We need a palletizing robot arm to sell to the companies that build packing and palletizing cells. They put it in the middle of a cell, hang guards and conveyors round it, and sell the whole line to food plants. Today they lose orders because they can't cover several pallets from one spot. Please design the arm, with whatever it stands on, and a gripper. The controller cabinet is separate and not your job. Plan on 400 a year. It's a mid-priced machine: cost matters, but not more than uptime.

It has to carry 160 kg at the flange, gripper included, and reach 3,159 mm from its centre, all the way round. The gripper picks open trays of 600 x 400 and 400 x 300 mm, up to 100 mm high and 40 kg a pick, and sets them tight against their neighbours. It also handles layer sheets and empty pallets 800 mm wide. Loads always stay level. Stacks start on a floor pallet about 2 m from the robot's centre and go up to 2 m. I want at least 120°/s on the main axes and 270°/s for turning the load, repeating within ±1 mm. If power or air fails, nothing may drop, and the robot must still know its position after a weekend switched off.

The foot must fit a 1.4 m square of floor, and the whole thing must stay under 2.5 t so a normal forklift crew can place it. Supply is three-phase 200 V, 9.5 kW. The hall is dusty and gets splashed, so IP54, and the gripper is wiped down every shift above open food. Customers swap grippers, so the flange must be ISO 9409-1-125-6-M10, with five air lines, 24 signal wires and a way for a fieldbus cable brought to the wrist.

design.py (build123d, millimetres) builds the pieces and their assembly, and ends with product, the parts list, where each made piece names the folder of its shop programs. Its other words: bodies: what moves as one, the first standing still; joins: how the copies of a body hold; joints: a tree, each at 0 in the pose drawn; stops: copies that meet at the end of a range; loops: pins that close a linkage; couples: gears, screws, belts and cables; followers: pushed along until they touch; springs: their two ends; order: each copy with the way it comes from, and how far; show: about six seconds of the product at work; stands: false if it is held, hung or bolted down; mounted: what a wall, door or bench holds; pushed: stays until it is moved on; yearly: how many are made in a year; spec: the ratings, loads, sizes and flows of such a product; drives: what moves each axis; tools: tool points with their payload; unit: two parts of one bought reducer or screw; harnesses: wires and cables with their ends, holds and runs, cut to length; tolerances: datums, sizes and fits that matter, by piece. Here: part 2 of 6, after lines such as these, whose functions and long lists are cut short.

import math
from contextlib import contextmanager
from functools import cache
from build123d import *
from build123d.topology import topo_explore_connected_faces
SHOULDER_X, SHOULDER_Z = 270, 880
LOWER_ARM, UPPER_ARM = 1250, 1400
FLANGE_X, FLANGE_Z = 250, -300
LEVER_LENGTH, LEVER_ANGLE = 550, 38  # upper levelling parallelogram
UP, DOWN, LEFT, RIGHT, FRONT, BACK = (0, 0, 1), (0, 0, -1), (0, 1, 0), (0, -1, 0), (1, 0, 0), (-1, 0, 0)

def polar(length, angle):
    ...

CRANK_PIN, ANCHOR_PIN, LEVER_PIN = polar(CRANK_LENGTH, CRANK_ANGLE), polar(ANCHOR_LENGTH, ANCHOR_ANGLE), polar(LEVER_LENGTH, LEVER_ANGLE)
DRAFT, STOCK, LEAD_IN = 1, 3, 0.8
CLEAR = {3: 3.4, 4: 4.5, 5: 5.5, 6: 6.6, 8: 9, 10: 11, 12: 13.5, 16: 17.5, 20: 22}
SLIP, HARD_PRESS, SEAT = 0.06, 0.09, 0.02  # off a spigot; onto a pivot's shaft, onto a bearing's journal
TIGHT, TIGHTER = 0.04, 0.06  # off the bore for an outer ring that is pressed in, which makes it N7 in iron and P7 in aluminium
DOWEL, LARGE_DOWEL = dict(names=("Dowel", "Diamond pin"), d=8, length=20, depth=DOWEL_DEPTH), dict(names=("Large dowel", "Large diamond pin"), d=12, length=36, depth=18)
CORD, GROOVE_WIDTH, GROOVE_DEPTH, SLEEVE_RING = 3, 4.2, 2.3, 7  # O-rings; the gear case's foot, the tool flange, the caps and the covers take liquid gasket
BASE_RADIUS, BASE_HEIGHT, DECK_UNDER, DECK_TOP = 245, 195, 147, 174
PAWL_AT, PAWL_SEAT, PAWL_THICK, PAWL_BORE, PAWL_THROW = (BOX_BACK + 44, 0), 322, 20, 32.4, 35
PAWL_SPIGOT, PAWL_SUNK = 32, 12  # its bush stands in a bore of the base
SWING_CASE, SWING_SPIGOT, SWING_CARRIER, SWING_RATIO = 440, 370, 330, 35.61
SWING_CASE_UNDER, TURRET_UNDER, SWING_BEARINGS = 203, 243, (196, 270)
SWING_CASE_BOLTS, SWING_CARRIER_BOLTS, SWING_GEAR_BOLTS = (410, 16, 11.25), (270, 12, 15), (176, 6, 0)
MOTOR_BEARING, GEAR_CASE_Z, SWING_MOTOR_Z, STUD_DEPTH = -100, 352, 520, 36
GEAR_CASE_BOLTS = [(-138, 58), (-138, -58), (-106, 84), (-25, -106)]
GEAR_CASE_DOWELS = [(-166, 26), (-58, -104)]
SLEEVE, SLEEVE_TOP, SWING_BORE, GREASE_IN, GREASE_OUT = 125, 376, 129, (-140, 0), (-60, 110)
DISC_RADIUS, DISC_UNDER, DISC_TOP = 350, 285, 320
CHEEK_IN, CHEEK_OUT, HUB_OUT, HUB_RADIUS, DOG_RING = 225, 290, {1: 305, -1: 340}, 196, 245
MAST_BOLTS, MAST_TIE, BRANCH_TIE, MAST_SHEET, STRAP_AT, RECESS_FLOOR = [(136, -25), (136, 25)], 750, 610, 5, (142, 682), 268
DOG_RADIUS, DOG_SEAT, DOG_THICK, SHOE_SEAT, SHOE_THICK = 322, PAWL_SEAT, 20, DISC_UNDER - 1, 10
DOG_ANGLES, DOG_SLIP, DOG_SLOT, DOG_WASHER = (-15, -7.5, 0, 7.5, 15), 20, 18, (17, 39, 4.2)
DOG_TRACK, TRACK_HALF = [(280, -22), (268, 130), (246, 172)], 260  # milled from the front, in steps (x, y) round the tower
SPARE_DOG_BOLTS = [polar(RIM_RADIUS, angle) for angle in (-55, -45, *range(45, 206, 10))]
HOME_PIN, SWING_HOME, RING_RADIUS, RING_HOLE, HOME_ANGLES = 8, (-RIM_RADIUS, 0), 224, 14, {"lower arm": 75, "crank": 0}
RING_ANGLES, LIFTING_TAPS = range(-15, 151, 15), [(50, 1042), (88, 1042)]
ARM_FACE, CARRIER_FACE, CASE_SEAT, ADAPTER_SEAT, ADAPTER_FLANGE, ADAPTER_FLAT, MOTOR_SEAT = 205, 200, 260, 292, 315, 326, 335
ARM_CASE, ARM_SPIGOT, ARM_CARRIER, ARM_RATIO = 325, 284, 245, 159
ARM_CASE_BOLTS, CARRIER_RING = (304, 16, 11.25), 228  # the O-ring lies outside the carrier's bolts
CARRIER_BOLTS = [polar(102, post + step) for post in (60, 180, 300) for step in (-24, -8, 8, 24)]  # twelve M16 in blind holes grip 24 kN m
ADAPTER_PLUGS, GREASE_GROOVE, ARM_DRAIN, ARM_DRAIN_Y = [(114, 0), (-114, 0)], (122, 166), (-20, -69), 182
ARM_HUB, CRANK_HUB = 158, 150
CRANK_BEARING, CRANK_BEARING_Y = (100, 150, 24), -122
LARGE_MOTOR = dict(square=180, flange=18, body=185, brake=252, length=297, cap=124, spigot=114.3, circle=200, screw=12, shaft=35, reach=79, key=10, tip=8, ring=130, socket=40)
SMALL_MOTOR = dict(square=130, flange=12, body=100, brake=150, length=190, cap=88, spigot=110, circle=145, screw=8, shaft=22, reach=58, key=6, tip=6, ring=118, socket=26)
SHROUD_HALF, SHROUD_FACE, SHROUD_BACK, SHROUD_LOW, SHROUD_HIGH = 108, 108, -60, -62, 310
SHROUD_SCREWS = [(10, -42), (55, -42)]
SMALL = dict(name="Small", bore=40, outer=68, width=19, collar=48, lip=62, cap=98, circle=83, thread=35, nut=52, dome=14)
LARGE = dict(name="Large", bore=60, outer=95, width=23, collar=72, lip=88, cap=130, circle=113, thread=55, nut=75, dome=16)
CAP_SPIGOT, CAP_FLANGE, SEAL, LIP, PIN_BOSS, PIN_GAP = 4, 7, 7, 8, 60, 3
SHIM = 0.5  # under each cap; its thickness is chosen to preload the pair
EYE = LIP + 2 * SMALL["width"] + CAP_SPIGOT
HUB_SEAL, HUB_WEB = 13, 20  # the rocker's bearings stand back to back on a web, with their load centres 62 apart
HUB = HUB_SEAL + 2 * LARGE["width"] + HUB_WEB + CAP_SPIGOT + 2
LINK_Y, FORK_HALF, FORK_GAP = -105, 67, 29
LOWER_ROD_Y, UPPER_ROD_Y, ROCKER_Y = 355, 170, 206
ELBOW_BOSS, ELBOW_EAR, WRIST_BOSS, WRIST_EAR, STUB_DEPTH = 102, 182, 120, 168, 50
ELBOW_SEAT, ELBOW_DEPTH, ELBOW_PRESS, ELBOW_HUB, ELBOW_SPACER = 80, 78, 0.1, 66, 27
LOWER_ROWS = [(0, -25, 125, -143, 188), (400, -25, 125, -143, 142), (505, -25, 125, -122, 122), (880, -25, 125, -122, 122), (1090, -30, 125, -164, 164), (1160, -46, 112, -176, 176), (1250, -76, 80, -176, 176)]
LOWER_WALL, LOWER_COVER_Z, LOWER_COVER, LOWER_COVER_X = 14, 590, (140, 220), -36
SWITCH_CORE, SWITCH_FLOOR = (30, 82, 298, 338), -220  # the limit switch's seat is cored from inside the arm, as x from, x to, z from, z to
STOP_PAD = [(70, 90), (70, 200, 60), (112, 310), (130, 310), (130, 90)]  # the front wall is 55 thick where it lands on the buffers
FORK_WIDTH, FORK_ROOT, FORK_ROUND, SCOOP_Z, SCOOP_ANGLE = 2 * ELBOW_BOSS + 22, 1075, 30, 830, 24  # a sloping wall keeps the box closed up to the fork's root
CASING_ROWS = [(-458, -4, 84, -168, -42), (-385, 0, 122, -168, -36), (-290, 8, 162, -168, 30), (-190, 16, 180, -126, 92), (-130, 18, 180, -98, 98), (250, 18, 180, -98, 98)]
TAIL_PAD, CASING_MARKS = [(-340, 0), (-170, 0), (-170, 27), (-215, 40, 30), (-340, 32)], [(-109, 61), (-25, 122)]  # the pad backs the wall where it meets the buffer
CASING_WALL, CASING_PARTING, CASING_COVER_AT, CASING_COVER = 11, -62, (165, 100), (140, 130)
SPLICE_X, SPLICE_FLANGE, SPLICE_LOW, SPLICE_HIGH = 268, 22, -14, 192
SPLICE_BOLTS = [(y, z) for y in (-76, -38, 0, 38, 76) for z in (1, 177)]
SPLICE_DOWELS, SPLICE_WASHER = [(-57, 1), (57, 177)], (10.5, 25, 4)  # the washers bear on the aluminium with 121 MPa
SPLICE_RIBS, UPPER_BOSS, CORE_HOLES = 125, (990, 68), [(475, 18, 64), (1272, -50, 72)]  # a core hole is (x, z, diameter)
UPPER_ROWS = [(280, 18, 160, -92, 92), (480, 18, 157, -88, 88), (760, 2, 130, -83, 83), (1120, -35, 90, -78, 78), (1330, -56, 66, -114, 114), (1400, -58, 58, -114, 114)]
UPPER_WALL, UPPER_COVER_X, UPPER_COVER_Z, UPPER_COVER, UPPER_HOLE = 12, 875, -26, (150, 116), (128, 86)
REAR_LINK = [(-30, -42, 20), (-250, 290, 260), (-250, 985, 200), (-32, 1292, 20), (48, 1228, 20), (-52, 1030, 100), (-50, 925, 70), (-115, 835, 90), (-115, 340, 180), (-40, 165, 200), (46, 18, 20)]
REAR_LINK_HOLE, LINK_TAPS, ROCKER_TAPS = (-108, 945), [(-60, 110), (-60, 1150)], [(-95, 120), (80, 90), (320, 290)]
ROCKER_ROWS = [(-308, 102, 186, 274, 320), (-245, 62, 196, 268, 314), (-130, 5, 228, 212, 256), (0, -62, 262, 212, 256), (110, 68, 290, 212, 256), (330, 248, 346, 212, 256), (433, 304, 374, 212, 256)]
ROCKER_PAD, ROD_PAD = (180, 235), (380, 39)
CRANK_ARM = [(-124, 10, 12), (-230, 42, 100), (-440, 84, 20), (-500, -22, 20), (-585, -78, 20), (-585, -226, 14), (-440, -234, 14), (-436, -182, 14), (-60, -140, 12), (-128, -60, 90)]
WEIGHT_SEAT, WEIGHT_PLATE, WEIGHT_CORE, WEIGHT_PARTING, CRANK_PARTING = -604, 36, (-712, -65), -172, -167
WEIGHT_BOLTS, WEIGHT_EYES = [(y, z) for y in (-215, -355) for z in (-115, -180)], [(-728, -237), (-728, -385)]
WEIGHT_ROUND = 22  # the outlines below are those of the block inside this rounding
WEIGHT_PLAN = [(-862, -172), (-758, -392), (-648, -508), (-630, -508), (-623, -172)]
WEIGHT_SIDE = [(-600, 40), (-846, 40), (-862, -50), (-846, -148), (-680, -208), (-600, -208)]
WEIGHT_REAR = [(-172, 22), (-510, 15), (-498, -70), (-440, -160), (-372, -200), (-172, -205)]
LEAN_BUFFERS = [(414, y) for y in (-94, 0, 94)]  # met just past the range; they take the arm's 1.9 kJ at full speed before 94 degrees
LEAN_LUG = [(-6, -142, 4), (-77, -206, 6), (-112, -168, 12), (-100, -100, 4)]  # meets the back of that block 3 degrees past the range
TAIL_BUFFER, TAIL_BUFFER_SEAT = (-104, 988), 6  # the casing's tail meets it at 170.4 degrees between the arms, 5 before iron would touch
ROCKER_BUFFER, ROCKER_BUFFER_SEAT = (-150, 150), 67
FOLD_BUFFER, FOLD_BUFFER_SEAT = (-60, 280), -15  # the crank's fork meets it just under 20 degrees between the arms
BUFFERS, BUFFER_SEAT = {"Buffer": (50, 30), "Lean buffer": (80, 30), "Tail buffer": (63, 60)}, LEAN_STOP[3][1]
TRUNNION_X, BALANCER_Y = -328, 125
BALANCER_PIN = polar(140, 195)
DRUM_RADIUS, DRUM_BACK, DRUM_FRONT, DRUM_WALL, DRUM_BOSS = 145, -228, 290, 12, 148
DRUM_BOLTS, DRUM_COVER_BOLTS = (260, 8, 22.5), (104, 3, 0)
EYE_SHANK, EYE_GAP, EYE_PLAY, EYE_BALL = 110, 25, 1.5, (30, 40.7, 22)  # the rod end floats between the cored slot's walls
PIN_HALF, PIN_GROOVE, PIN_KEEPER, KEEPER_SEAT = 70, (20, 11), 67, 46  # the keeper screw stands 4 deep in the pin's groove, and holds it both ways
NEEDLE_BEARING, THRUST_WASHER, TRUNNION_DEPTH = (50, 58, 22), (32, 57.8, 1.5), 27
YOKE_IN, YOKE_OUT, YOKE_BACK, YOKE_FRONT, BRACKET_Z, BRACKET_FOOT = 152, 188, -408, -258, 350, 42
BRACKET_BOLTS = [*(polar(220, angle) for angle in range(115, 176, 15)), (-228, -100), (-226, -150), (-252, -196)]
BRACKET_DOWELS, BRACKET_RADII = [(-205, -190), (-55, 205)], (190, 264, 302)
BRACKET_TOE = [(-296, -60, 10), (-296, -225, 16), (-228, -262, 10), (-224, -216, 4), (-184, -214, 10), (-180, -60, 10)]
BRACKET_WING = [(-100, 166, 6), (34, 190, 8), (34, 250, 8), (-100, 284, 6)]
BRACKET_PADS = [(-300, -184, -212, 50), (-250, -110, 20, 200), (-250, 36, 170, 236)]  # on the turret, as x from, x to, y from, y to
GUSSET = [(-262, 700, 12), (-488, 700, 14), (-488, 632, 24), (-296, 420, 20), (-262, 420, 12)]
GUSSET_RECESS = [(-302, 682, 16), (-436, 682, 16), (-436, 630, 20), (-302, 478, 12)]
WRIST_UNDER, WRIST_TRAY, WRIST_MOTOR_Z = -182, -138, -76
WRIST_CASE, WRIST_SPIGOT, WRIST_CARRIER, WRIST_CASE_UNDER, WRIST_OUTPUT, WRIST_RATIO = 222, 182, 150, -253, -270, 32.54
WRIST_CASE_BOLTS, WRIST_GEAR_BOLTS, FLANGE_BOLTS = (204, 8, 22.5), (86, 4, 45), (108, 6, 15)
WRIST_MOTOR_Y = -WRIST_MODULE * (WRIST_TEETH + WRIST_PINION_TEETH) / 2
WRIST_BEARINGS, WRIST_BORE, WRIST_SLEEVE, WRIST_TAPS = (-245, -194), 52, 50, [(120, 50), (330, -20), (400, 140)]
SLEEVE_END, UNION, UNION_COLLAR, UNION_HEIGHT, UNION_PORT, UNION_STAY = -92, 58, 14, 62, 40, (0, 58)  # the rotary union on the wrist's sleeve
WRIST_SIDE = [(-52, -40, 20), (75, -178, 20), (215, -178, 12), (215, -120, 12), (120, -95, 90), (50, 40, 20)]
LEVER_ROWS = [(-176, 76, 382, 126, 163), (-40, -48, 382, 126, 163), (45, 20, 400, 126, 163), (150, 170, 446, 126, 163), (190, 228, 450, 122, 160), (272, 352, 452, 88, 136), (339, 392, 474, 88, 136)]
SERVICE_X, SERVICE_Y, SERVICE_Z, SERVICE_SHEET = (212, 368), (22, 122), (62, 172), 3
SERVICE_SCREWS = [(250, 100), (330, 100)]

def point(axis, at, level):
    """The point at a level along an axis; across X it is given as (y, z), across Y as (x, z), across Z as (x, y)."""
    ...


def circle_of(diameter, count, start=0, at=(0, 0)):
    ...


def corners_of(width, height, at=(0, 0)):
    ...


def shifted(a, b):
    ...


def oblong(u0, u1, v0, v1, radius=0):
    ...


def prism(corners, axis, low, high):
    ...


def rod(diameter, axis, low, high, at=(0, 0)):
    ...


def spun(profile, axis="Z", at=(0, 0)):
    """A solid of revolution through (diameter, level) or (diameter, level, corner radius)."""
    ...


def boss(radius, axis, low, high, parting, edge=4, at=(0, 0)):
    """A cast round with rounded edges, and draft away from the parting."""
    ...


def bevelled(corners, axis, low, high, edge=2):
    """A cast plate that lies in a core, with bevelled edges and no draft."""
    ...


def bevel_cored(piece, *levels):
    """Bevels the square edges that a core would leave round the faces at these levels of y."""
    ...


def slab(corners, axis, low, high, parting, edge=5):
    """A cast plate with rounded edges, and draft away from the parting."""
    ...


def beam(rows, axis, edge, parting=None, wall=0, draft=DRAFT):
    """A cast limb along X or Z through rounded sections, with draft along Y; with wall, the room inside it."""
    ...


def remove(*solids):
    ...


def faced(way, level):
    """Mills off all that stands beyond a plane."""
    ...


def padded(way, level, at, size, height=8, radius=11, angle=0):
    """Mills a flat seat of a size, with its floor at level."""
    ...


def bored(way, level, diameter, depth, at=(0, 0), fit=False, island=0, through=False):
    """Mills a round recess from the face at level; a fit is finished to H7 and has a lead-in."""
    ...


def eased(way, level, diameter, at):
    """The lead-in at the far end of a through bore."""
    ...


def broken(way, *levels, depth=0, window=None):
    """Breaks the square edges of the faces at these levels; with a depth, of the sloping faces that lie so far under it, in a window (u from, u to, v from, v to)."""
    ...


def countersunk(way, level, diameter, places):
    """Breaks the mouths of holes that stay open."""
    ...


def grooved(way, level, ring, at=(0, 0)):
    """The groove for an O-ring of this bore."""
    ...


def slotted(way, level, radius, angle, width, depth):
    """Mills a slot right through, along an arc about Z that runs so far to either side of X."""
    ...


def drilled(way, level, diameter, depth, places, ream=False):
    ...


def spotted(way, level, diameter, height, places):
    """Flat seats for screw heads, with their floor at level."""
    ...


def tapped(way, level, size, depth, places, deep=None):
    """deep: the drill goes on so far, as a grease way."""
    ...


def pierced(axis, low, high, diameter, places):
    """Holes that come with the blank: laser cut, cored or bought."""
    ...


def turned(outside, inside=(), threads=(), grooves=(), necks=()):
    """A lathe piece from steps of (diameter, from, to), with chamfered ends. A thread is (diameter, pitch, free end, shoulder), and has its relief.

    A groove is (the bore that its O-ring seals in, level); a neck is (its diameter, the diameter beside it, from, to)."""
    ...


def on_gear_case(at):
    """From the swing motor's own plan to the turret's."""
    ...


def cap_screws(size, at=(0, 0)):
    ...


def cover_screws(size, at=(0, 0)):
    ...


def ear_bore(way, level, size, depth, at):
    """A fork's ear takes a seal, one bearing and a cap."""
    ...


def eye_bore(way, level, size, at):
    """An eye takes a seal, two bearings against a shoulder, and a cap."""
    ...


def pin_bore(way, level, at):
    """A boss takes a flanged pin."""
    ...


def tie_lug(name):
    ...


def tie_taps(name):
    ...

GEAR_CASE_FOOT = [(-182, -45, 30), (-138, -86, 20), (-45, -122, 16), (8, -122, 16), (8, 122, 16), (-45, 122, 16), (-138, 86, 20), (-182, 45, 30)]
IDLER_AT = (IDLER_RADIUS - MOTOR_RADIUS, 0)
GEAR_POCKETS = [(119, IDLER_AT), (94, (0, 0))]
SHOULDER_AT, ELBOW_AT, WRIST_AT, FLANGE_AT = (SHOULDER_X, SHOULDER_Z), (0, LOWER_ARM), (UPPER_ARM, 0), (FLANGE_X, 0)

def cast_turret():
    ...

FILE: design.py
def make_turret():
    anchor = shifted(SHOULDER_AT, ANCHOR_PIN)
    anchor_out = LOWER_ROD_Y + EYE / 2 + PIN_GAP + PIN_BOSS
    with BuildPart() as piece:
        add(cast_turret())
        tapped(UP, GEAR_CASE_Z - 2, 6, 10, MAST_BOLTS)
        tapped(UP, BUFFER_SEAT, 10, 17, LEAN_BUFFERS)
        tapped(UP, GEAR_CASE_Z - 2, 10, 18, [GREASE_OUT])
        faced(DOWN, TURRET_UNDER)
        bored(DOWN, TURRET_UNDER, SWING_SPIGOT, 45, fit=True)
        bored(DOWN, 335, 175, 20, fit=True)
        bored(DOWN, 355, 150, 3)
        grooved(DOWN, TURRET_UNDER, 380)
        tapped(DOWN, TURRET_UNDER, 12, 22, circle_of(*SWING_CASE_BOLTS))
        tapped(DOWN, DISC_UNDER, 12, DISC_TOP - DISC_UNDER + 4, SPARE_DOG_BOLTS)  # for further dogs, which narrow the swing
        padded(DOWN, SHOE_SEAT, (DISC_RADIUS - 48, 0), (104, 2 * TRACK_HALF), 5)
        slotted(DOWN, SHOE_SEAT, DOG_RADIUS, DOG_ANGLES[-1] + DOG_SLIP, DOG_SLOT, DOG_SEAT + STOCK - SHOE_SEAT)
        for (before, _), (x, y) in zip([(DISC_RADIUS, 0), *DOG_TRACK], DOG_TRACK):
            for side in (1, -1):
                padded(FRONT, x, (side * (TRACK_HALF + y) / 2, DOG_SEAT + 12), (TRACK_HALF - y, 24), before - x)
        faced(LEFT, anchor_out)
        for way in (LEFT, RIGHT):
            bored(way, HUB_OUT[way[1]] * way[1], 350, HUB_OUT[way[1]] - CASE_SEAT, SHOULDER_AT)
            bored(way, CASE_SEAT * way[1], ARM_SPIGOT, CASE_SEAT - CHEEK_IN, SHOULDER_AT, fit=True, through=True)
            tapped(way, CASE_SEAT * way[1], 12, 24, circle_of(*ARM_CASE_BOLTS, SHOULDER_AT))
            tapped(way, RECESS_FLOOR * way[1], 6, 12, [STRAP_AT])
        pin_bore(LEFT, anchor_out, anchor)
        for home in (False, True):
            angles = [angle for angle in RING_ANGLES if (angle in HOME_ANGLES.values()) == home]
            drilled(RIGHT, -CHEEK_OUT - 6, RING_HOLE, 46, [shifted(SHOULDER_AT, polar(RING_RADIUS, angle)) for angle in angles], ream=home)
        tapped(RIGHT, -CHEEK_OUT - 6, 10, 20, LIFTING_TAPS)
        drilled(DOWN, DISC_UNDER, HOME_PIN, DISC_TOP - DISC_UNDER + 2, [SWING_HOME], ream=True)
        for at, size in (((-60, -38), (250, 192)), ((-122, 44), (128, 54)), ((-128, 81), (76, 50))):
            padded(UP, GEAR_CASE_Z, on_gear_case(at), size, 5, angle=MOTOR_BEARING)
        for d, at in GEAR_POCKETS:
            bored(UP, GEAR_CASE_Z, d, 55, on_gear_case(at))
        bored(UP, 370, 150, 13, fit=True, through=True)
        tapped(UP, GEAR_CASE_Z, 10, 20, [on_gear_case(at) for at in GEAR_CASE_BOLTS])
        drilled(UP, GEAR_CASE_Z, 8, 12, [on_gear_case(at) for at in GEAR_CASE_DOWELS], ream=True)
        for x0, x1, y0, y1 in BRACKET_PADS:
            padded(UP, BRACKET_Z, ((x0 + x1) / 2, (y0 + y1) / 2), (x1 - x0 + 4, y1 - y0 + 4), 5)
        bored(UP, BRACKET_Z + 5, 62, 5, BRACKET_BOLTS[-1])
        tapped(UP, BRACKET_Z, 20, 43, BRACKET_BOLTS)
        drilled(UP, BRACKET_Z, LARGE_DOWEL["d"], LARGE_DOWEL["depth"] + 1, BRACKET_DOWELS, ream=True)
        broken(DOWN, TURRET_UNDER, SHOE_SEAT)
        broken(LEFT, anchor_out, HUB_OUT[1])
        broken(RIGHT, -HUB_OUT[-1])
        broken(UP, GEAR_CASE_Z, BRACKET_Z)
        for way, level in ((DOWN, DISC_UNDER), (UP, DISC_TOP)):
            countersunk(way, level, 12, SPARE_DOG_BOLTS)
            countersunk(way, level, HOME_PIN, [SWING_HOME])
        ring_holes = [shifted(SHOULDER_AT, polar(RING_RADIUS, angle)) for angle in RING_ANGLES]
        countersunk(RIGHT, -CHEEK_OUT, RING_HOLE, ring_holes[:-2])
        countersunk(LEFT, -258, RING_HOLE, ring_holes[:-2])
        countersunk(RIGHT, -CHEEK_OUT - 6, RING_HOLE, ring_holes[-2:])
        countersunk(RIGHT, -CHEEK_OUT - 6, 10, LIFTING_TAPS)
    return piece.part


def cast_gear_case():
    top = SWING_MOTOR_Z - GEAR_CASE_Z
    with BuildPart() as piece:
        add(slab(GEAR_CASE_FOOT, "Z", -STOCK, 26, -STOCK, 5))
        add(slab(oblong(-91, 91, -91, 91, 26), "Z", -STOCK, top + STOCK, -STOCK, 0))
        add(slab(oblong(-11, 68, -SHROUD_HALF - 4, SHROUD_HALF + 4, 8), "Z", -STOCK, top - 28, -STOCK, 3))
        remove(spun([(0, -10), (80, -10), (80, 26), (146, 26, 12), (146, top - 30, 12), (108, top - 30), (108, top + 10), (0, top + 10)]))
        add(boss(26, "Z", 10, STUD_DEPTH + 14, -STOCK, 5, IDLER_AT))
    return piece.part


def make_gear_case():
    """Carries the swing motor, the pinion's bearing and the idler's stud."""
    top = SWING_MOTOR_Z - GEAR_CASE_Z
    with BuildPart() as piece:
        add(cast_gear_case())
        faced(DOWN, 0)
        bored(DOWN, 0, 90, 30, fit=True, through=True)
        drilled(DOWN, 0, 8, 28, GEAR_CASE_DOWELS, ream=True)
        bored(DOWN, 0, 25, STUD_DEPTH + 2, IDLER_AT, fit=True)
        faced(UP, top)
        motor_seat(UP, top, LARGE_MOTOR, 32, 22)
        spotted(UP, 24, 20, 4, GEAR_CASE_BOLTS)
        drilled(UP, 24, CLEAR[10], 24, GEAR_CASE_BOLTS)
        tapped(UP, 26, 10, 30, [GREASE_IN])
        for way in (LEFT, RIGHT):
            padded(way, (SHROUD_HALF - 1) * way[1], (29, top - 50), (104, 72))
            tapped(way, (SHROUD_HALF - 1) * way[1], 6, 14, [(x, top + z) for x, z in SHROUD_SCREWS])
            broken(way, (SHROUD_HALF + 4) * way[1], depth=5)
        broken(DOWN, 0)
        broken(UP, top)
    return piece.part


def motor_seat(way, level, motor, depth, thread, at=(0, 0)):
    bored(way, level, motor["spigot"], depth, at, fit=True)
    tapped(way, level, motor["screw"], thread, circle_of(motor["circle"], 4, 45, at))
    grooved(way, level, motor["ring"], at)


def cast_motor_adapter():
    with BuildPart() as piece:
        add(boss(168, "Z", ADAPTER_SEAT - STOCK, ADAPTER_FLANGE + 2, ADAPTER_SEAT + 8, 3))
        add(boss(136, "Z", ADAPTER_FLANGE, MOTOR_SEAT + STOCK, ADAPTER_FLANGE, 2))
        for side in (1, -1):  # flats that let the lower rod by
            remove(prism([(side * 92, 350), (side * 93, ADAPTER_FLAT, 3), (side * 150, ADAPTER_FLAT), (side * 150, 350)], "Y", -150, 150))
        remove(spun([(0, 280), (252, 280), (250, 307, 3), (106, 307), (104, 350), (0, 350)]))
    return piece.part


def make_motor_adapter():
    with BuildPart() as piece:
        add(cast_motor_adapter())
        faced(DOWN, ADAPTER_SEAT)
        bored(DOWN, ADAPTER_SEAT, ARM_SPIGOT, 6, fit=True)
        grooved(DOWN, ADAPTER_SEAT + 6, 265)
        padded(UP, MOTOR_SEAT, (0, 0), (188, 188))
        motor_seat(UP, MOTOR_SEAT, LARGE_MOTOR, 30, 20)
        tapped(UP, ADAPTER_FLAT, 12, 23, ADAPTER_PLUGS)
        spotted(UP, ADAPTER_FLANGE, 22, 4, circle_of(*ARM_CASE_BOLTS))
        drilled(UP, ADAPTER_FLANGE, CLEAR[12], ADAPTER_FLANGE - ADAPTER_SEAT, circle_of(*ARM_CASE_BOLTS))
        broken(UP, MOTOR_SEAT + STOCK, MOTOR_SEAT, ADAPTER_FLAT)
    return piece.part


def carrier_seat(way, hub):
    bored(way, ARM_FACE * way[1], ARM_CARRIER, ARM_FACE - CARRIER_FACE, fit=True)
    grooved(way, CARRIER_FACE * way[1], CARRIER_RING)
    bored(way, CARRIER_FACE * way[1], GREASE_GROOVE[1], 4, island=GREASE_GROOVE[0])
    tapped(way, CARRIER_FACE * way[1], 16, 31, CARRIER_BOLTS)
    drilled(way, CARRIER_FACE * way[1], 12, CARRIER_FACE - ARM_DRAIN_Y + 7, [ARM_DRAIN])
    tapped(DOWN, -hub, 12, 20, [(ARM_DRAIN[0], ARM_DRAIN_Y * way[1])], hub + ARM_DRAIN[1])


def fork_scoop(wall=0):
    """The room over the sloping wall between the lower arm's ears; with wall, that wall and the ears too."""
    section = oblong(-wall, 400, -200, 200) if wall else oblong(0, 400, -FORK_WIDTH / 2, FORK_WIDTH / 2, FORK_ROUND)
    return prism(section, "Z", -150, 700).moved(Pos(LOWER_ROWS[0][2], 0, SCOOP_Z) * Rot(0, -SCOOP_ANGLE, 0))


def cast_lower_arm():
    with BuildPart() as piece:
        add(beam(LOWER_ROWS, "Z", 16, 0))
        add(boss(112, "Y", -146 - STOCK, 20, 0, 5))
        add(boss(128, "Y", -112, 100, 0, 8))
        add(boss(ARM_HUB, "Y", 56, ARM_FACE + STOCK, 0, 8))
        add(boss(52, "Y", 53, ARM_FACE - 9, 0, 6, BALANCER_PIN))
        add(slab(LEAN_LUG, "Y", 58, 101, 0, 3))
        add(boss(88, "Y", -ELBOW_EAR - STOCK, ELBOW_EAR + STOCK, 0, 7, ELBOW_AT))
        add(slab(oblong(LOWER_COVER_X - STOCK - 1, 0, LOWER_COVER_Z - 122, LOWER_COVER_Z + 122, 10), "Y", -80, 80, 0, 6))
        add(slab([(12, 280, 8), (100, 280, 8), (100, 335, 8), (80, 358, 8), (32, 358, 8), (12, 335, 8)], "Y", -240, -130, 0, 4))  # seat of the optional limit switch
        add(slab(oblong(-16, 16, LOWER_ARM + 68, LOWER_ARM + 114, 8), "Y", -148, -116, -132, 3))  # lug for the zero mark
        remove(beam([(110, -25, 125, -112, 170), *LOWER_ROWS[1:5]], "Z", 10, 0, LOWER_WALL).cut(fork_scoop(LOWER_WALL + 2), prism(STOP_PAD, "Y", -200, 200), rod(500, "Z", FORK_ROOT - 25, LOWER_ARM)))
        remove(slab(oblong(*SWITCH_CORE, 14), "Y", SWITCH_FLOOR, -100, 0, 8))
        add(boss(40, "X", -20, 14, -20, 6, FOLD_BUFFER))
        remove(prism(oblong(-92, 56, -280, 95, 60), "X", -200, 200), prism(oblong(-92, 56, -280, 180, 40), "X", -200, STOP_PAD[0][0]))  # cable way through the foot
        remove(prism([(-220, -200), (105, -200), (105, 135), (-35, 135), (-35, 200), (-220, 200)], "Y", BALANCER_Y - EYE_GAP, BALANCER_Y + EYE_GAP))
        add(prism([(-122, 915), (-150, 1058), (-46, 1058, 14), (-46, 915, 14)], "X", -15, 30))
        remove(fork_scoop())
        remove(prism(oblong(-FORK_WIDTH / 2, FORK_WIDTH / 2, FORK_ROOT, 1500, FORK_ROUND), "X", -150, 200))
        remove(prism(oblong(-40, 40, 945, 1200, 36), "X", -10, 140))  # cable way to the elbow
        remove(prism(oblong(-200, -62, 935, 1040, 24), "X", -60, TAIL_BUFFER_SEAT))  # pocket of the tail's buffer
        pierced("Y", -200, 200, LARGE["outer"] - 2 * STOCK, [ELBOW_AT])
        pierced("Y", -160, -80, 132, [(0, 0)])
        pierced("Y", 50, PIN_KEEPER + 2, EYE_BALL[0] + 6, [BALANCER_PIN])
        remove(prism(oblong(-46, 46, LOWER_COVER_Z - 86, LOWER_COVER_Z + 86, 16), "X", -60, 10))
        add(tie_lug("lower"))
    return piece.part


def make_lower_arm():
    with BuildPart() as piece:
        add(cast_lower_arm())
        faced(LEFT, ARM_FACE)
        carrier_seat(LEFT, ARM_HUB)
        for way in (LEFT, RIGHT):
            bored(way, (ELBOW_EAR + 5) * way[1], 180, 5, ELBOW_AT)
        ear_bore(RIGHT, -ELBOW_EAR, LARGE, 74, ELBOW_AT)
        bored(LEFT, ELBOW_EAR, LARGE["outer"], 74, ELBOW_AT, fit=True, through=True)
        tapped(LEFT, ELBOW_EAR, 10, 22, circle_of(128, 8, 22.5, ELBOW_AT))
        bored(RIGHT, -151, 230, 5)
        bored(RIGHT, -146, CRANK_BEARING[1], CRANK_BEARING[2] + 1, fit=True)  # the bearing floats, as the two reducers set arm and crank
        bored(LEFT, ARM_FACE, EYE_BALL[0], ARM_FACE - PIN_KEEPER, BALANCER_PIN, fit=True, through=True)
        spotted(BACK, BALANCER_PIN[0] - KEEPER_SEAT, 18, 6, [(PIN_KEEPER, BALANCER_PIN[1])])
        tapped(BACK, BALANCER_PIN[0] - KEEPER_SEAT, 10, 39, [(PIN_KEEPER, BALANCER_PIN[1])])
        drilled(RIGHT, LOWER_ROWS[0][3], RING_HOLE, 12, [polar(RING_RADIUS, HOME_ANGLES["lower arm"])], ream=True)
        tapped(RIGHT, -240, 6, 12, corners_of(56, 32, (56, 316)))  # for the optional limit switch
        bored(BACK, LOWER_ROWS[0][1] - 1, BUFFERS["Buffer"][0] + 12, FOLD_BUFFER_SEAT - LOWER_ROWS[0][1] + 1, FOLD_BUFFER)
        tapped(BACK, FOLD_BUFFER_SEAT, 10, 17, [FOLD_BUFFER])
        tapped(BACK, TAIL_BUFFER_SEAT, 10, 17, [TAIL_BUFFER])
        padded(BACK, LOWER_COVER_X, (0, LOWER_COVER_Z), (180, 264))
        tapped(BACK, LOWER_COVER_X, 6, 14, cover_screws(LOWER_COVER, (0, LOWER_COVER_Z)))
        tie_taps("lower")
        broken(LEFT, ARM_FACE, ELBOW_EAR)
        broken(RIGHT, -ELBOW_EAR)
        broken(BACK, LOWER_COVER_X)
    return piece.part


def cast_crank():
    parting = CRANK_PARTING
    with BuildPart() as piece:
        add(boss(CRANK_HUB, "Y", -ARM_FACE - STOCK, -153, parting, 6))
        add(slab([(60, -120, 10), (*polar(262, -22), 14), (*polar(286, 2), 240), (*polar(262, 26), 14), (60, 120, 10)], "Y", -196, parting, parting, 5))  # sector for the optional limit switch
        add(boss(59, "Y", parting, CRANK_BEARING_Y + STOCK, parting, 0))
        add(slab(CRANK_ARM, "Y", -171, -122, parting, 3))
        add(slab([(-250, -40, 14), (-250, 44, 14), (-455, 90, 14), (-500, -58, 14)], "Y", LINK_Y - FORK_HALF + 2, LINK_Y + FORK_HALF - 4, parting, 2))
        add(boss(60, "Y", LINK_Y - FORK_HALF - STOCK, LINK_Y + FORK_HALF + STOCK, parting, 3, CRANK_PIN))
        add(slab(oblong(WEIGHT_SEAT - 2 * STOCK, WEIGHT_SEAT + WEIGHT_PLATE + 6, -222, -74, 12), "Y", -395, -118, parting, 5))
        add(bevelled([(-590, -160), (-590, -385), (-562, -385, 10), (-470, -160)], "Z", -92, -68))
        remove(prism([(-560, 140), (-560, -34), (-330, -22, 20), (-240, 10), (-240, 140)], "Y", LINK_Y - FORK_GAP, LINK_Y + FORK_GAP))
        bevel_cored(piece, LINK_Y + FORK_GAP)
        remove(prism(oblong(-418, -290, -160, -84, 18), "Y", -180, -158), prism([(-388, 56, 14), (-388, -20, 14), (-295, -20, 14), (-295, 32, 14)], "Y", -180, -158))
        pierced("Y", -200, 0, SMALL["outer"] - 2 * STOCK, [CRANK_PIN])
        pierced("Y", -175, -100, 60, [(0, 0)])
        pierced("X", WEIGHT_SEAT + WEIGHT_PLATE, WEIGHT_SEAT + WEIGHT_PLATE + 8, 34, WEIGHT_BOLTS)  # cored seats of the screw heads
    return piece.part


def make_crank():
    with BuildPart() as piece:
        add(cast_crank())
        bored(RIGHT, -ARM_FACE - 5, 304, 5)
        carrier_seat(RIGHT, CRANK_HUB)
        drilled(RIGHT, -196, RING_HOLE, 16, [polar(RING_RADIUS, HOME_ANGLES["crank"])], ream=True)
        for way in (RIGHT, LEFT):
            bored(way, LINK_Y + (FORK_HALF + 5) * way[1], 122, 5, CRANK_PIN)
            ear_bore(way, LINK_Y + FORK_HALF * way[1], SMALL, FORK_HALF - FORK_GAP, CRANK_PIN)
            broken(way, LINK_Y + FORK_HALF * way[1])
        bored(LEFT, CRANK_BEARING_Y + 5, 124, 6)
        bored(LEFT, CRANK_BEARING_Y, 150, CRANK_BEARING[2], island=CRANK_BEARING[0] + SEAT)
        broken(RIGHT, -ARM_FACE, -171)
        broken(LEFT, CRANK_PARTING)  # the sector's flash
        faced(BACK, WEIGHT_SEAT)
        drilled(BACK, WEIGHT_SEAT, CLEAR[16], WEIGHT_PLATE + 8, WEIGHT_BOLTS)
    return piece.part


def cast_counterweight():
    with BuildPart() as piece:
        add(prism(WEIGHT_PLAN, "Z", -300, 100))
        add(slab(WEIGHT_SIDE, "Y", -600, -100, -100, 0), mode=Mode.INTERSECT)
        add(prism(WEIGHT_REAR, "X", -900, -500), mode=Mode.INTERSECT)
        offset(amount=WEIGHT_ROUND, kind=Kind.ARC)
        add(slab(oblong(WEIGHT_SEAT - 30, WEIGHT_SEAT + 2 * STOCK, -204, -84, 6), "Y", -385, WEIGHT_PARTING, WEIGHT_PARTING, 0))
        remove(boss(44, "Y", -385, -100, -100, 30, WEIGHT_CORE))  # cored from the inner side and poured in steel, as the foundry pours no wall over 150
        remove(spun([(0, -500), (30, -500), (22, -428, 4), (0, -428)], "Y", (-680, -164)))
    return piece.part


def make_counterweight():
    with BuildPart() as piece:
        add(cast_counterweight())
        faced(FRONT, WEIGHT_SEAT)
        tapped(FRONT, WEIGHT_SEAT, 16, 34, WEIGHT_BOLTS)
        tapped(UP, 43, 12, 26, WEIGHT_EYES)  # for lifting eyes
    return piece.part


def cast_rear_link():
    with BuildPart() as piece:
        add(slab(REAR_LINK, "Y", -22, 22, 0, 9))
        add([boss(52, "Y", -EYE / 2 - STOCK, EYE / 2 + STOCK, 0, 3, at) for at in ((0, 0), ELBOW_AT)])
        remove(spun([(0, -30), (66, -30), (54, -12), (53, 0), (54, 12), (66, 30), (0, 30)], "Y", REAR_LINK_HOLE))
    return piece.part


def make_rear_link():
    with BuildPart() as piece:
        add(cast_rear_link())
        tapped(RIGHT, -22, 8, 48, LINK_TAPS)  # they hold it on the machine's table
        for way in (LEFT, RIGHT):
            faced(way, EYE / 2 * way[1])
            broken(way, EYE / 2 * way[1])
        for at in ((0, 0), ELBOW_AT):
            bored(RIGHT, -EYE / 2, SMALL["bore"], EYE, at, fit=True, through=True)
            eased(LEFT, EYE / 2, SMALL["bore"], at)
    return piece.part

def cast_elbow_casing():
    x, z = CASING_COVER_AT
    with BuildPart() as piece:
        add(beam(CASING_ROWS, "X", 14, CASING_PARTING))
        add(boss(50, "Y", LINK_Y - FORK_HALF - STOCK, LINK_Y + FORK_HALF + STOCK, CASING_PARTING, 3, CRANK_PIN))
        add(slab([(-150, 40, 12), (-60, -82, 70), (60, -82, 70), (110, 40, 12)], "Y", -94, 94, CASING_PARTING, 8))
        add(boss(ELBOW_HUB, "Y", -ELBOW_BOSS - STOCK, ELBOW_BOSS + STOCK, CASING_PARTING, 3))
        add([boss(14, "Y", -ELBOW_BOSS - 6, -92, CASING_PARTING, 3, at) for at in CASING_MARKS])  # for the zero marks
        add(slab(oblong(SPLICE_X - 28, SPLICE_X + STOCK + 3, SPLICE_LOW - 2, SPLICE_HIGH + 2, 8), "Y", -100, 100, CASING_PARTING, 4))
        add(slab([(*c, 20) for c in corners_of(*CASING_COVER, CASING_COVER_AT)], "Y", -ELBOW_BOSS - STOCK, -90, CASING_PARTING, 0))
        remove(beam([(-330, 4, 145, -168, 2), *CASING_ROWS[2:5], (236, 18, 180, -98, 98)], "X", 8, wall=CASING_WALL).cut(prism(TAIL_PAD, "Y", -200, 200)))
        remove(prism(oblong(-76, 76, 32, 146, 12), "X", 220, 300))
        remove(prism(oblong(-88, 72, -42, 42, 30), "Z", -120, 60), prism(oblong(20, 140, -120, -25, 6), "Y", -42, 42))  # cable slot
        for side in (1, -1):
            add(boss(ELBOW_HUB + 1, "Y", *sorted((side * (ELBOW_BOSS - ELBOW_DEPTH), side * 92)), side * 92, 8))
        remove(prism([(-540, -40), (-316, -40), (-376, 50, 40), (-410, 150), (-540, 150)], "Y", LINK_Y - FORK_GAP, LINK_Y + FORK_GAP))
        remove(prism(oblong(x - 48, x + 48, z - 43, z + 43, 16), "Y", -120, -70))
        bevel_cored(piece, LINK_Y - FORK_GAP, LINK_Y + FORK_GAP, -42, 42)
        add(tie_lug("casing"))
        pierced("Y", -200, 0, SMALL["outer"] - 2 * STOCK, [CRANK_PIN])
        pierced("Y", -120, 120, ELBOW_SEAT - 2 * STOCK, [(0, 0)])
    return piece.part


def make_elbow_casing():
    with BuildPart() as piece:
        add(cast_elbow_casing())
        for way in (RIGHT, LEFT):
            bored(way, (ELBOW_BOSS + 5) * way[1], 2 * ELBOW_HUB + 4, 5)
            bored(way, ELBOW_BOSS * way[1], ELBOW_SEAT, ELBOW_DEPTH + 1, fit=True, through=True)
            bored(way, LINK_Y + (FORK_HALF + 5) * way[1], 104, 5, CRANK_PIN)
            ear_bore(way, LINK_Y + FORK_HALF * way[1], SMALL, FORK_HALF - FORK_GAP, CRANK_PIN)
            broken(way, ELBOW_BOSS * way[1], LINK_Y + FORK_HALF * way[1])
        padded(RIGHT, -ELBOW_BOSS, CASING_COVER_AT, (CASING_COVER[0] + 6, CASING_COVER[1] + 6))
        tapped(RIGHT, -ELBOW_BOSS, 6, 18, cover_screws(CASING_COVER, CASING_COVER_AT))
        tie_taps("casing")
        faced(FRONT, SPLICE_X)
        broken(FRONT, SPLICE_X)
        tapped(FRONT, SPLICE_X, 10, 21, SPLICE_BOLTS)
        drilled(FRONT, SPLICE_X, 8, 12, SPLICE_DOWELS, ream=True)
        tapped(UP, 180, 8, 18, corners_of(220, 120))  # for the user's equipment
        for x, y in corners_of(220, 120):
            countersunk(UP, 180 - (y - CASING_PARTING) * math.tan(math.radians(DRAFT)), 8, [(x, y)])
    return piece.part


def cast_upper_arm():
    with BuildPart() as piece:
        add(beam(UPPER_ROWS, "X", 16, 0))
        add(slab(oblong(SPLICE_X - STOCK - 2, SPLICE_X + SPLICE_FLANGE + 3, SPLICE_LOW, SPLICE_HIGH, 7), "Y", -99, 99, 0, 4))
        add(boss(66, "Y", -WRIST_BOSS - STOCK, WRIST_BOSS + STOCK, 0, 6, WRIST_AT))
        add(slab([(UPPER_COVER_X - 135, 12, 7), (UPPER_COVER_X - 80, UPPER_COVER_Z - 4, 20), (UPPER_COVER_X + 85, UPPER_COVER_Z - 4, 20), (UPPER_COVER_X + 125, 12, 7)], "Y", -63, 63, 0, 4))
        add(slab([(SPLICE_X + 10, 28, 4), (SPLICE_X + 10, SPLICE_LOW + 4, 4), (SPLICE_X + 70, SPLICE_LOW + 4, 20), (SPLICE_X + SPLICE_RIBS + 60, 28, 2)], "Y", -70, 70, 0, 0))  # milled into four ribs
        add([spun([(0, z + 9), (diameter + 48, z + 9), (diameter + 10, z - 6), (0, z - 6)], "Z", (x, 0)) for x, z, diameter in CORE_HOLES])
        add(boss(13, "Y", -88, -70, 0, 3, UPPER_BOSS))
        remove(beam([(250, 20, 158, -88, 88), *UPPER_ROWS[1:5], (1350, -56, 63, -114, 114)], "X", 8, 0, UPPER_WALL))
        remove(prism([(1330, -42), (1420, -42), (1440, -80), (1500, -80), (1500, 100), (1305, 100), (1305, 40), (1330, 40)], "Y", -48, 48))  # cable slot
        remove(prism([(*c, 26) for c in corners_of(*UPPER_HOLE, (UPPER_COVER_X, 0))], "Z", -60, 30))
        add(tie_lug("upper"))
        for x, z, diameter in CORE_HOLES:
            pierced("Z", z - 30, z + 25, diameter, [(x, 0)])
        pierced("Y", -140, 140, LARGE["bore"] - 2 * STOCK, [WRIST_AT])
    return piece.part


def make_upper_arm():
    with BuildPart() as piece:
        add(cast_upper_arm())
        for way in (RIGHT, LEFT):
            faced(way, WRIST_BOSS * way[1])
            bored(way, WRIST_BOSS * way[1], LARGE["bore"], 74, WRIST_AT, fit=True, through=True)
        faced(BACK, SPLICE_X)
        drilled(BACK, SPLICE_X, CLEAR[10], SPLICE_FLANGE + 4, SPLICE_BOLTS)
        drilled(BACK, SPLICE_X, 8, 12, SPLICE_DOWELS, ream=True)
        for way, level, length in ((UP, SPLICE_HIGH - 28, 44), (DOWN, SPLICE_LOW + 28, 24)):  # seats of the screw heads
            padded(way, level, (SPLICE_X + SPLICE_FLANGE + length / 2, 0), (length, 226), 30)
        for y, _ in SPLICE_BOLTS[::2]:
            padded(DOWN, SPLICE_LOW + 28, (SPLICE_X + SPLICE_FLANGE + SPLICE_RIBS / 2 + 2, y), (SPLICE_RIBS, 25), 30)
        tapped(RIGHT, -88, 8, 13, [UPPER_BOSS])  # for the user's hose clip
        padded(DOWN, UPPER_COVER_Z, (UPPER_COVER_X, 0), (200, 150))
        tapped(DOWN, UPPER_COVER_Z, 6, 12, cover_screws(UPPER_COVER, (UPPER_COVER_X, 0)))
        tie_taps("upper")
        tapped(UP, 149, 8, 17, circle_of(50, 2, 90, (570, 0)))  # for the user's equipment
        broken(BACK, SPLICE_X)
        broken(DOWN, UPPER_COVER_Z)
        broken(DOWN, SPLICE_LOW, depth=26, window=(SPLICE_X + SPLICE_FLANGE, SPLICE_X + SPLICE_FLANGE + SPLICE_RIBS, *UPPER_ROWS[0][3:]))
    return piece.part


def cast_rocker():
    front, rear = UPPER_ROD_Y + EYE / 2 + PIN_GAP, LOWER_ROD_Y - EYE / 2 - PIN_GAP
    with BuildPart() as piece:
        add(beam(ROCKER_ROWS, "X", 10, draft=2 * DRAFT))
        add(boss(84, "Y", ROCKER_Y - STOCK, ROCKER_Y + HUB + STOCK, 234, 4))
        add(boss(52, "Y", front - STOCK, front + PIN_BOSS + STOCK, 234, 3, LEVER_PIN))
        add(boss(52, "Y", rear - PIN_BOSS - STOCK, rear + STOCK, 297, 3, ANCHOR_PIN))
        add(bevelled([(120, ROCKER_BUFFER_SEAT, 8), (240, ROCKER_BUFFER_SEAT), (240, 205, 4), (205, 205, 8), (120, 125, 12)], "X", -172, -128))  # carries the buffer that meets the lower arm
        add(slab([(*c, 5) for c in corners_of(44, 22)], "Y", 206, 220, 234, 2).moved(Pos(point("Y", ROCKER_PAD, 0)) * Rot(0, -LEVER_ANGLE, 0)))  # levelling pad
        pierced("Y", 180, 320, LARGE["lip"] - 2 - 2 * STOCK, [(0, 0)])
        pierced("Y", 180, 380, SMALL["collar"] - 2 * STOCK, [LEVER_PIN, ANCHOR_PIN])
    return piece.part


def make_rocker():
    seat = HUB_SEAL + LARGE["width"]
    front, rear = UPPER_ROD_Y + EYE / 2 + PIN_GAP, LOWER_ROD_Y - EYE / 2 - PIN_GAP
    with BuildPart() as piece:
        add(cast_rocker())
        tapped(LEFT, 256, 8, 52, ROCKER_TAPS)  # they hold it on the machine's table
        faced(LEFT, rear)
        bored(LEFT, ROCKER_Y + HUB + 5, 172, 5)
        bored(LEFT, front + PIN_BOSS + 5, 108, 5, LEVER_PIN)
        bored(LEFT, ROCKER_Y + HUB, LARGE["outer"] - TIGHTER, HUB - seat - HUB_WEB, fit=True)
        bored(LEFT, ROCKER_Y + seat + HUB_WEB, LARGE["lip"] - 2, HUB_WEB, through=True)
        tapped(LEFT, ROCKER_Y + HUB, 6, 14, cap_screws(LARGE))
        pin_bore(LEFT, front + PIN_BOSS, LEVER_PIN)
        bored(RIGHT, ROCKER_Y - 5, 172, 5)
        bored(RIGHT, ROCKER_Y, LARGE["outer"] - TIGHTER, seat, fit=True)
        bored(RIGHT, front - 5, 108, 5, LEVER_PIN)
        eased(RIGHT, front, SMALL["collar"], LEVER_PIN)
        bored(RIGHT, rear - PIN_BOSS - 5, 108, 5, ANCHOR_PIN)
        pin_bore(RIGHT, rear - PIN_BOSS, ANCHOR_PIN)
        tapped(DOWN, ROCKER_BUFFER_SEAT, 10, 17, [ROCKER_BUFFER])
        broken(LEFT, rear, ROCKER_Y + HUB, front + PIN_BOSS)
        broken(RIGHT, rear - PIN_BOSS, ROCKER_Y, front)
        for way, level in zip((RIGHT, LEFT), ROCKER_ROWS[-1][3:]):
            countersunk(way, level, 8, ROCKER_TAPS)
    return piece.part


def cast_rod(length, depth):
    """A levelling rod along X, with an eye at each end."""
    neck, half = 21, depth / 2
    with BuildPart() as piece:
        add(beam([(0, -neck, neck, -20, 20), (90, -neck, neck, -20, 20), (170, -half, half, -23, 23), (length - 170, -half, half, -23, 23), (length - 90, -neck, neck, -20, 20), (length, -neck, neck, -20, 20)], "X", 6, 0))
        add([boss(51, "Y", -EYE / 2 - STOCK, EYE / 2 + STOCK, 0, 3, (x, 0)) for x in (0, length)])
        pierced("Y", -40, 40, SMALL["lip"] - 2 * STOCK, [(0, 0), (length, 0)])
    return piece.part


def cast_lower_rod():
    return cast_rod(LOWER_ARM, 46)


def cast_upper_rod():
    x, top = ROD_PAD
    with BuildPart() as piece:
        add(cast_rod(UPPER_ARM, 66))
        add(slab(oblong(x - 36, x + 36, top - 14, top, 4), "Y", -15, 15, 0, 3))  # pad for the user's hose clip
    return piece.part


def rod_taps(length):
    return [(75, 0), (length - 75, 0)]


def machined_rod(casting, length):
    with BuildPart() as piece:
        add(casting)
        tapped(LEFT, 20, 6, 43, rod_taps(length))  # they hold it on the machine's table
        for way, x in ((RIGHT, 0), (LEFT, length)):
            faced(way, EYE / 2 * way[1])
            eye_bore(way, EYE / 2 * way[1], SMALL, (x, 0))
            eased(way, EYE / 2 * way[1], SMALL["lip"], (length - x, 0))
            broken(way, EYE / 2 * way[1])
    return piece.part


def make_lower_rod():
    return machined_rod(cast_lower_rod(), LOWER_ARM)


def make_upper_rod():
    x, top = ROD_PAD
    with BuildPart() as piece:
        add(machined_rod(cast_upper_rod(), UPPER_ARM))
        tapped(UP, top, 6, 12, circle_of(44, 2, 0, (x, 0)))
    return piece.part


def cast_wrist_housing():
    lever_out, motor = UPPER_ROD_Y - EYE / 2 - PIN_GAP, (FLANGE_X, WRIST_MOTOR_Y)
    with BuildPart() as piece:
        add(slab([(80, -160, 10), (335, -160, 14), (385, -110, 14), (385, 160, 10), (80, 160, 10)], "Z", WRIST_UNDER + 2, WRIST_TRAY, -170, 5))
        add(boss(118, "Z", WRIST_UNDER - STOCK, -170, -170, 2, FLANGE_AT))
        add(prism([(-14, -80, 4), (80, -177, 10), (110, -177), (110, -150), (80, -150, 10), (2, -72, 4)], "Y", -150, 150))
        add(slab(WRIST_SIDE, "Y", -164, -126, -145, 7))
        add(beam(LEVER_ROWS, "Z", 8))
        add(slab([(40, -150, 8), (158, -150, 8), (158, 45, 8), (122, 45, 8), (62, -50, 60)], "X", 360, 380, 370, 5))
        for side in (1, -1):
            add(boss(68, "Y", *sorted((side * (WRIST_BOSS + 4), side * (WRIST_EAR + STOCK))), side * 145, 3))
        add(boss(54, "Y", lever_out - PIN_BOSS - STOCK, lever_out + STOCK, 112, 3, LEVER_PIN))
        add([boss(14, "Y", SERVICE_Y[1] - STOCK, 135, 135, 0, at) for at in SERVICE_SCREWS])
        add(boss(84, "Z", -150, -110, -170, 10, FLANGE_AT))
        add(slab([(*c, 18) for c in corners_of(136, 136, motor)], "Z", -170, WRIST_MOTOR_Z + STOCK, -170, 0))
        remove(spun([(0, -200), (142, -200), (140, -134), (56, -134), (56, -60), (0, -60)], "Z", FLANGE_AT))
        remove(spun([(0, -157), (80, -157), (82, -130), (102, -126), (104, -60), (0, -60)], "Z", motor))
        pierced("Y", -200, 200, LARGE["outer"] - 2 * STOCK, [(0, 0)])
        pierced("Y", 60, 160, SMALL["collar"] - 2 * STOCK, [LEVER_PIN])
    return piece.part


def make_wrist_housing():
    lever_out = UPPER_ROD_Y - EYE / 2 - PIN_GAP
    with BuildPart() as piece:
        add(cast_wrist_housing())
        tapped(LEFT, 163, 8, 40, WRIST_TAPS)  # they hold it on the machine's table
        faced(DOWN, WRIST_UNDER)
        bored(DOWN, WRIST_UNDER, WRIST_SPIGOT, 13, FLANGE_AT, fit=True)
        grooved(DOWN, WRIST_UNDER + 13, 160, FLANGE_AT)
        bored(DOWN, -134, 85, 10, FLANGE_AT, fit=True)
        bored(DOWN, -124, 65, 9, FLANGE_AT, fit=True)
        tapped(DOWN, WRIST_UNDER, 8, 17, circle_of(*WRIST_CASE_BOLTS, FLANGE_AT))
        for way in (RIGHT, LEFT):
            bored(way, (WRIST_EAR + 5) * way[1], 140, 5)
            ear_bore(way, WRIST_EAR * way[1], LARGE, 45, (0, 0))
        bored(LEFT, lever_out + 5, 112, 5, LEVER_PIN)
        bored(RIGHT, lever_out - PIN_BOSS - 5, 112, 5, LEVER_PIN)
        pin_bore(RIGHT, lever_out - PIN_BOSS, LEVER_PIN)
        spotted(RIGHT, SERVICE_Y[1], 30, 5, SERVICE_SCREWS)
        tapped(RIGHT, SERVICE_Y[1], 6, 14, SERVICE_SCREWS)
        padded(UP, WRIST_MOTOR_Z, (FLANGE_X, WRIST_MOTOR_Y), (142, 142))
        motor_seat(UP, WRIST_MOTOR_Z, SMALL_MOTOR, 6, 17, (FLANGE_X, WRIST_MOTOR_Y))
        tapped(UP, -110, 10, 28, circle_of(116, 2, 0, FLANGE_AT))  # grease in and out
        tapped(UP, -110, 6, 14, [shifted(FLANGE_AT, UNION_STAY)])
        drilled(FRONT, 385, HOME_PIN, 12, [(0, -165)], ream=True)
        broken(DOWN, WRIST_UNDER)
        broken(LEFT, WRIST_EAR, lever_out)
        broken(RIGHT, -WRIST_EAR, lever_out - PIN_BOSS)
        broken(UP, WRIST_MOTOR_Z)
    return piece.part


def cast_balancer_bracket():
    trunnion, y, (inner, wall, outer) = (TRUNNION_X, SHOULDER_Z), BALANCER_Y, BRACKET_RADII
    under, top = BRACKET_Z - STOCK, BRACKET_Z + BRACKET_FOOT + 2
    yoke = [(y - YOKE_OUT + 2, SHOULDER_Z, 10), (y - YOKE_OUT + 2, 565, 70), (y + YOKE_OUT - 2, 565, 190), (y + YOKE_OUT - 2, SHOULDER_Z, 10),
            (y + YOKE_IN + 1, SHOULDER_Z, 10), (y + YOKE_IN + 1, 598, 157), (y - YOKE_IN - 1, 598, 110), (y - YOKE_IN - 1, SHOULDER_Z, 10)]
    sector = [(0, 0), (-100, 345), (-420, 345), (-420, -84), (-150, -84)]
    with BuildPart() as piece:
        add(spun([(2 * wall, under), (2 * outer, under), (2 * outer - 4, 640, 8), (2 * wall, 640, 8)]))
        remove(prism(oblong(45, 165, 300, 425, 30), "X", -420, -100))  # window to the harness
        add(spun([(2 * inner, under), (2 * wall + 8, under), (2 * wall + 8, top), (2 * inner, top, 5)]))
        add(prism(sector, "Z", 300, 700), mode=Mode.INTERSECT)
        add(prism([(-275, 110), (-275, 262), (-116, 262), (-235, 150)], "Z", 598, 646))
        add(slab([(-280, 640, 6), (-200, 596, 30), (-96, 596, 8), (-96, 638, 8), (-262, 740, 8), (-280, 740, 6)], "Y", 244, 294, 269, 8))  # rib under the left ear
        remove(prism([(y + YOKE_IN + 6, 900), (y + YOKE_IN + 6, 592, 162), (y - YOKE_IN - 6, 592, 116), (y - YOKE_IN - 6, 900)], "X", -420, -60))
        add(slab(yoke, "X", YOKE_BACK, YOKE_FRONT, TRUNNION_X, 6))
        add(slab(GUSSET, "Y", -88, -36, -62, 7))
        add([slab(plan, "Z", under, top, 0, 3) for plan in (BRACKET_TOE, BRACKET_WING)])
        add(slab([(-290, 370, 8), (-192, 370, 8), (-192, 410, 30), (-262, 700, 8), (-290, 700, 8)], "Y", -60, -20, -40, 6))  # rib under the right ear
        add(slab([(-70, 370, 8), (-70, 545, 8), (-168, 400, 8), (-168, 370, 8)], "X", -294, -266, -280, 6))  # web to the toe
        add(slab([(-8, 370, 8), (130, 370, 8), (130, 410, 20), (16, 630, 8), (-8, 630, 8)], "Y", -14, 14, 0, 6).moved(Pos(-96, 266) * Rot(0, 0, -16)))  # web to the wing
        for side in (1, -1):
            add(boss(74, "Y", *sorted((y + side * YOKE_IN, y + side * (YOKE_OUT + STOCK))), y + side * 170, 3, trunnion))
        remove(prism(GUSSET_RECESS, "Y", -100, -66))
        bevel_cored(piece, -88)
        pierced("Y", -100, 350, NEEDLE_BEARING[0] - 2 * STOCK, [trunnion])
    return piece.part


def make_balancer_bracket():
    trunnion = (TRUNNION_X, SHOULDER_Z)
    with BuildPart() as piece:
        add(cast_balancer_bracket())
        faced(DOWN, BRACKET_Z)
        broken(DOWN, BRACKET_Z)
        drilled(DOWN, BRACKET_Z, CLEAR[20], BRACKET_FOOT + 4, BRACKET_BOLTS)
        drilled(DOWN, BRACKET_Z, LARGE_DOWEL["d"], LARGE_DOWEL["depth"] + 3, BRACKET_DOWELS, ream=True)
        spotted(UP, BRACKET_Z + BRACKET_FOOT, 34, 4, BRACKET_BOLTS)
        for way in (LEFT, RIGHT):
            face = BALANCER_Y + YOKE_OUT * way[1]
            bored(way, face + 5 * way[1], 152, 5, trunnion)
            bored(way, face, NEEDLE_BEARING[0], YOKE_OUT - YOKE_IN, trunnion, fit=True, through=True)
            tapped(way, face, 6, 14, cap_screws(LARGE, trunnion))
            broken(way, face)
        tapped(UP, 700, 16, 30, [(-460, -62)])  # for the lifting eye
    return piece.part


def cast_balancer_drum():
    """Its axis is Z, toward the lower arm; the trunnions lie on Y."""
    outer, inner = 2 * DRUM_RADIUS, 2 * (DRUM_RADIUS - DRUM_WALL)
    with BuildPart() as piece:
        add(spun([(70, DRUM_BACK), (128, DRUM_BACK), (134, DRUM_BACK + 3), (outer, DRUM_BACK + 6, 20), (outer, DRUM_FRONT + STOCK), (228, DRUM_FRONT + STOCK), (228, DRUM_FRONT - 34),
                  (inner, DRUM_FRONT - 64, 20), (inner, DRUM_BACK + 20, 10), (70, DRUM_BACK + 20)]))
        add(spun([(inner + 4, 8), (outer + 12, 10, 4), (outer + 12, 26, 4), (inner + 4, 28)]).intersect(prism(oblong(-200, 200, -120, 120), "Z", 0, 40)))
        for side in (1, -1):
            add(boss(46, "Y", *sorted((side * 115, side * (DRUM_BOSS + STOCK))), 0, 2))
    return piece.part


def make_balancer_drum():
    with BuildPart() as piece:
        add(cast_balancer_drum())
        tapped(DOWN, DRUM_BACK, 6, 23, circle_of(*DRUM_COVER_BOLTS))
        faced(UP, DRUM_FRONT)
        bored(UP, DRUM_FRONT, 234, 8, fit=True)
        tapped(UP, DRUM_FRONT, 12, 24, circle_of(*DRUM_BOLTS))
        for way in (LEFT, RIGHT):
            faced(way, DRUM_BOSS * way[1])
            bored(way, DRUM_BOSS * way[1], NEEDLE_BEARING[1] - TIGHT, TRUNNION_DEPTH, fit=True)
    return piece.part


# ================================================================ turned pieces
def cap(size):
    with BuildPart() as piece:
        turned([(size["outer"] - SLIP, SHIM - CAP_SPIGOT, 0), (size["cap"], 0, CAP_FLANGE), (size["outer"], CAP_FLANGE, size["dome"])], [(size["lip"], SHIM - CAP_SPIGOT, size["dome"] - 5), (0, size["dome"] - 5, size["dome"])])
        drilled(UP, CAP_FLANGE, CLEAR[6], CAP_FLANGE, cap_screws(size))
        tapped(UP, size["dome"], 6, 7, [(0, 0)])  # grease port; the old grease leaves under the seal's lip
    return piece.part


def make_small_cap():
    return cap(SMALL)


def make_large_cap():
    return cap(LARGE)


def make_rod_pin():
    shoulder = -PIN_BOSS - PIN_GAP - LIP
    neck, end = shoulder - 2 * SMALL["width"] + 3, shoulder - 2 * SMALL["width"] - 10
    with BuildPart() as piece:
        turned([(SMALL["thread"], end, neck), (SMALL["bore"] + SEAT, neck, shoulder), (SMALL["collar"] - 0.04, shoulder, 0), (SMALL["cap"], 0, CAP_FLANGE), (SMALL["outer"], CAP_FLANGE, 12)], threads=[(SMALL["thread"], 1.5, end, neck)])
        drilled(UP, CAP_FLANGE, CLEAR[6], CAP_FLANGE, cap_screws(SMALL))
    return piece.part


def make_link_pin():
    with BuildPart() as piece:
        turned([(SMALL["bore"] + 0.04, CAP_SPIGOT - FORK_HALF, FORK_HALF - CAP_SPIGOT)])
    return piece.part


def make_link_spacer():
    length = FORK_HALF - EYE / 2 - CAP_SPIGOT - SMALL["width"]
    with BuildPart() as piece:
        turned([(SMALL["collar"], 0, length)], [(SMALL["bore"] + 0.2, 0, length)])
    return piece.part


def stub(*seat):
    """Pressed into the inner link up to its collar; z = 0 is the outer end of its bearing."""
    with BuildPart() as piece:
        turned([*seat, (LARGE["collar"], seat[-1][2], -LARGE["width"]), (LARGE["bore"] + SEAT, -LARGE["width"], 0)])
        tapped(UP, 0, 16, 24, [(0, 0)])  # for the puller
    return piece.part


def make_elbow_shaft():
    reach = ELBOW_EAR - CAP_SPIGOT - ELBOW_SPACER - ELBOW_BOSS
    return stub((ELBOW_SEAT + ELBOW_PRESS, -reach - ELBOW_DEPTH, -reach), (ELBOW_SEAT + 10, -reach, 8 - reach))


def make_elbow_spacer():
    """Between the cap and the outer ring of an elbow bearing."""
    with BuildPart() as piece:
        turned([(LARGE["outer"] - 0.2, 0, ELBOW_SPACER)], [(LARGE["lip"] - 4, 0, ELBOW_SPACER)])
    return piece.part


def make_wrist_shaft():
    reach = WRIST_EAR - CAP_SPIGOT - WRIST_BOSS
    return stub((LARGE["bore"] + HARD_PRESS, -reach - STUB_DEPTH, -reach))


def make_rocker_journal():
    shoulder = ROCKER_Y + HUB_SEAL - ELBOW_EAR
    neck, end = (shoulder + 2 * LARGE["width"] + HUB_WEB + over for over in (-4, 13))
    with BuildPart() as piece:
        turned([(LARGE["outer"] - SLIP, -CAP_SPIGOT, 0), (150, 0, 11), (LARGE["collar"], 11, shoulder), (LARGE["bore"] + SEAT, shoulder, neck), (LARGE["thread"], neck, end)],
               [(LARGE["lip"], -CAP_SPIGOT, -1), (0, -1, end)], [(LARGE["thread"], 2, end, neck)])
        drilled(UP, 11, CLEAR[10], 11, circle_of(128, 8, 22.5))
        drilled(UP, end, 12, end + 2, [(0, 0)])  # leads grease on to the elbow's left bearing
    return piece.part


def make_pawl_bush():
    with BuildPart() as piece:
        turned([(PAWL_SPIGOT - SLIP, -PAWL_SUNK, PAWL_THICK + 0.6), (46, PAWL_THICK + 0.6, PAWL_THICK + 5)], [(17, -PAWL_SUNK, PAWL_THICK + 5)])
    return piece.part


def make_swing_sleeve():
    with BuildPart() as piece:
        turned([(SLEEVE - SLIP, DECK_UNDER, DECK_TOP - 8), (139, DECK_TOP - 8, DECK_TOP - 0.1), (SWING_BORE - 0.2, DECK_TOP - 0.1, DECK_TOP + 14), (SLEEVE, DECK_TOP + 14, SLEEVE_TOP)],
               [(112, DECK_UNDER, SLEEVE_TOP)], grooves=[(SWING_BORE, DECK_TOP + SLEEVE_RING)])
    return piece.part
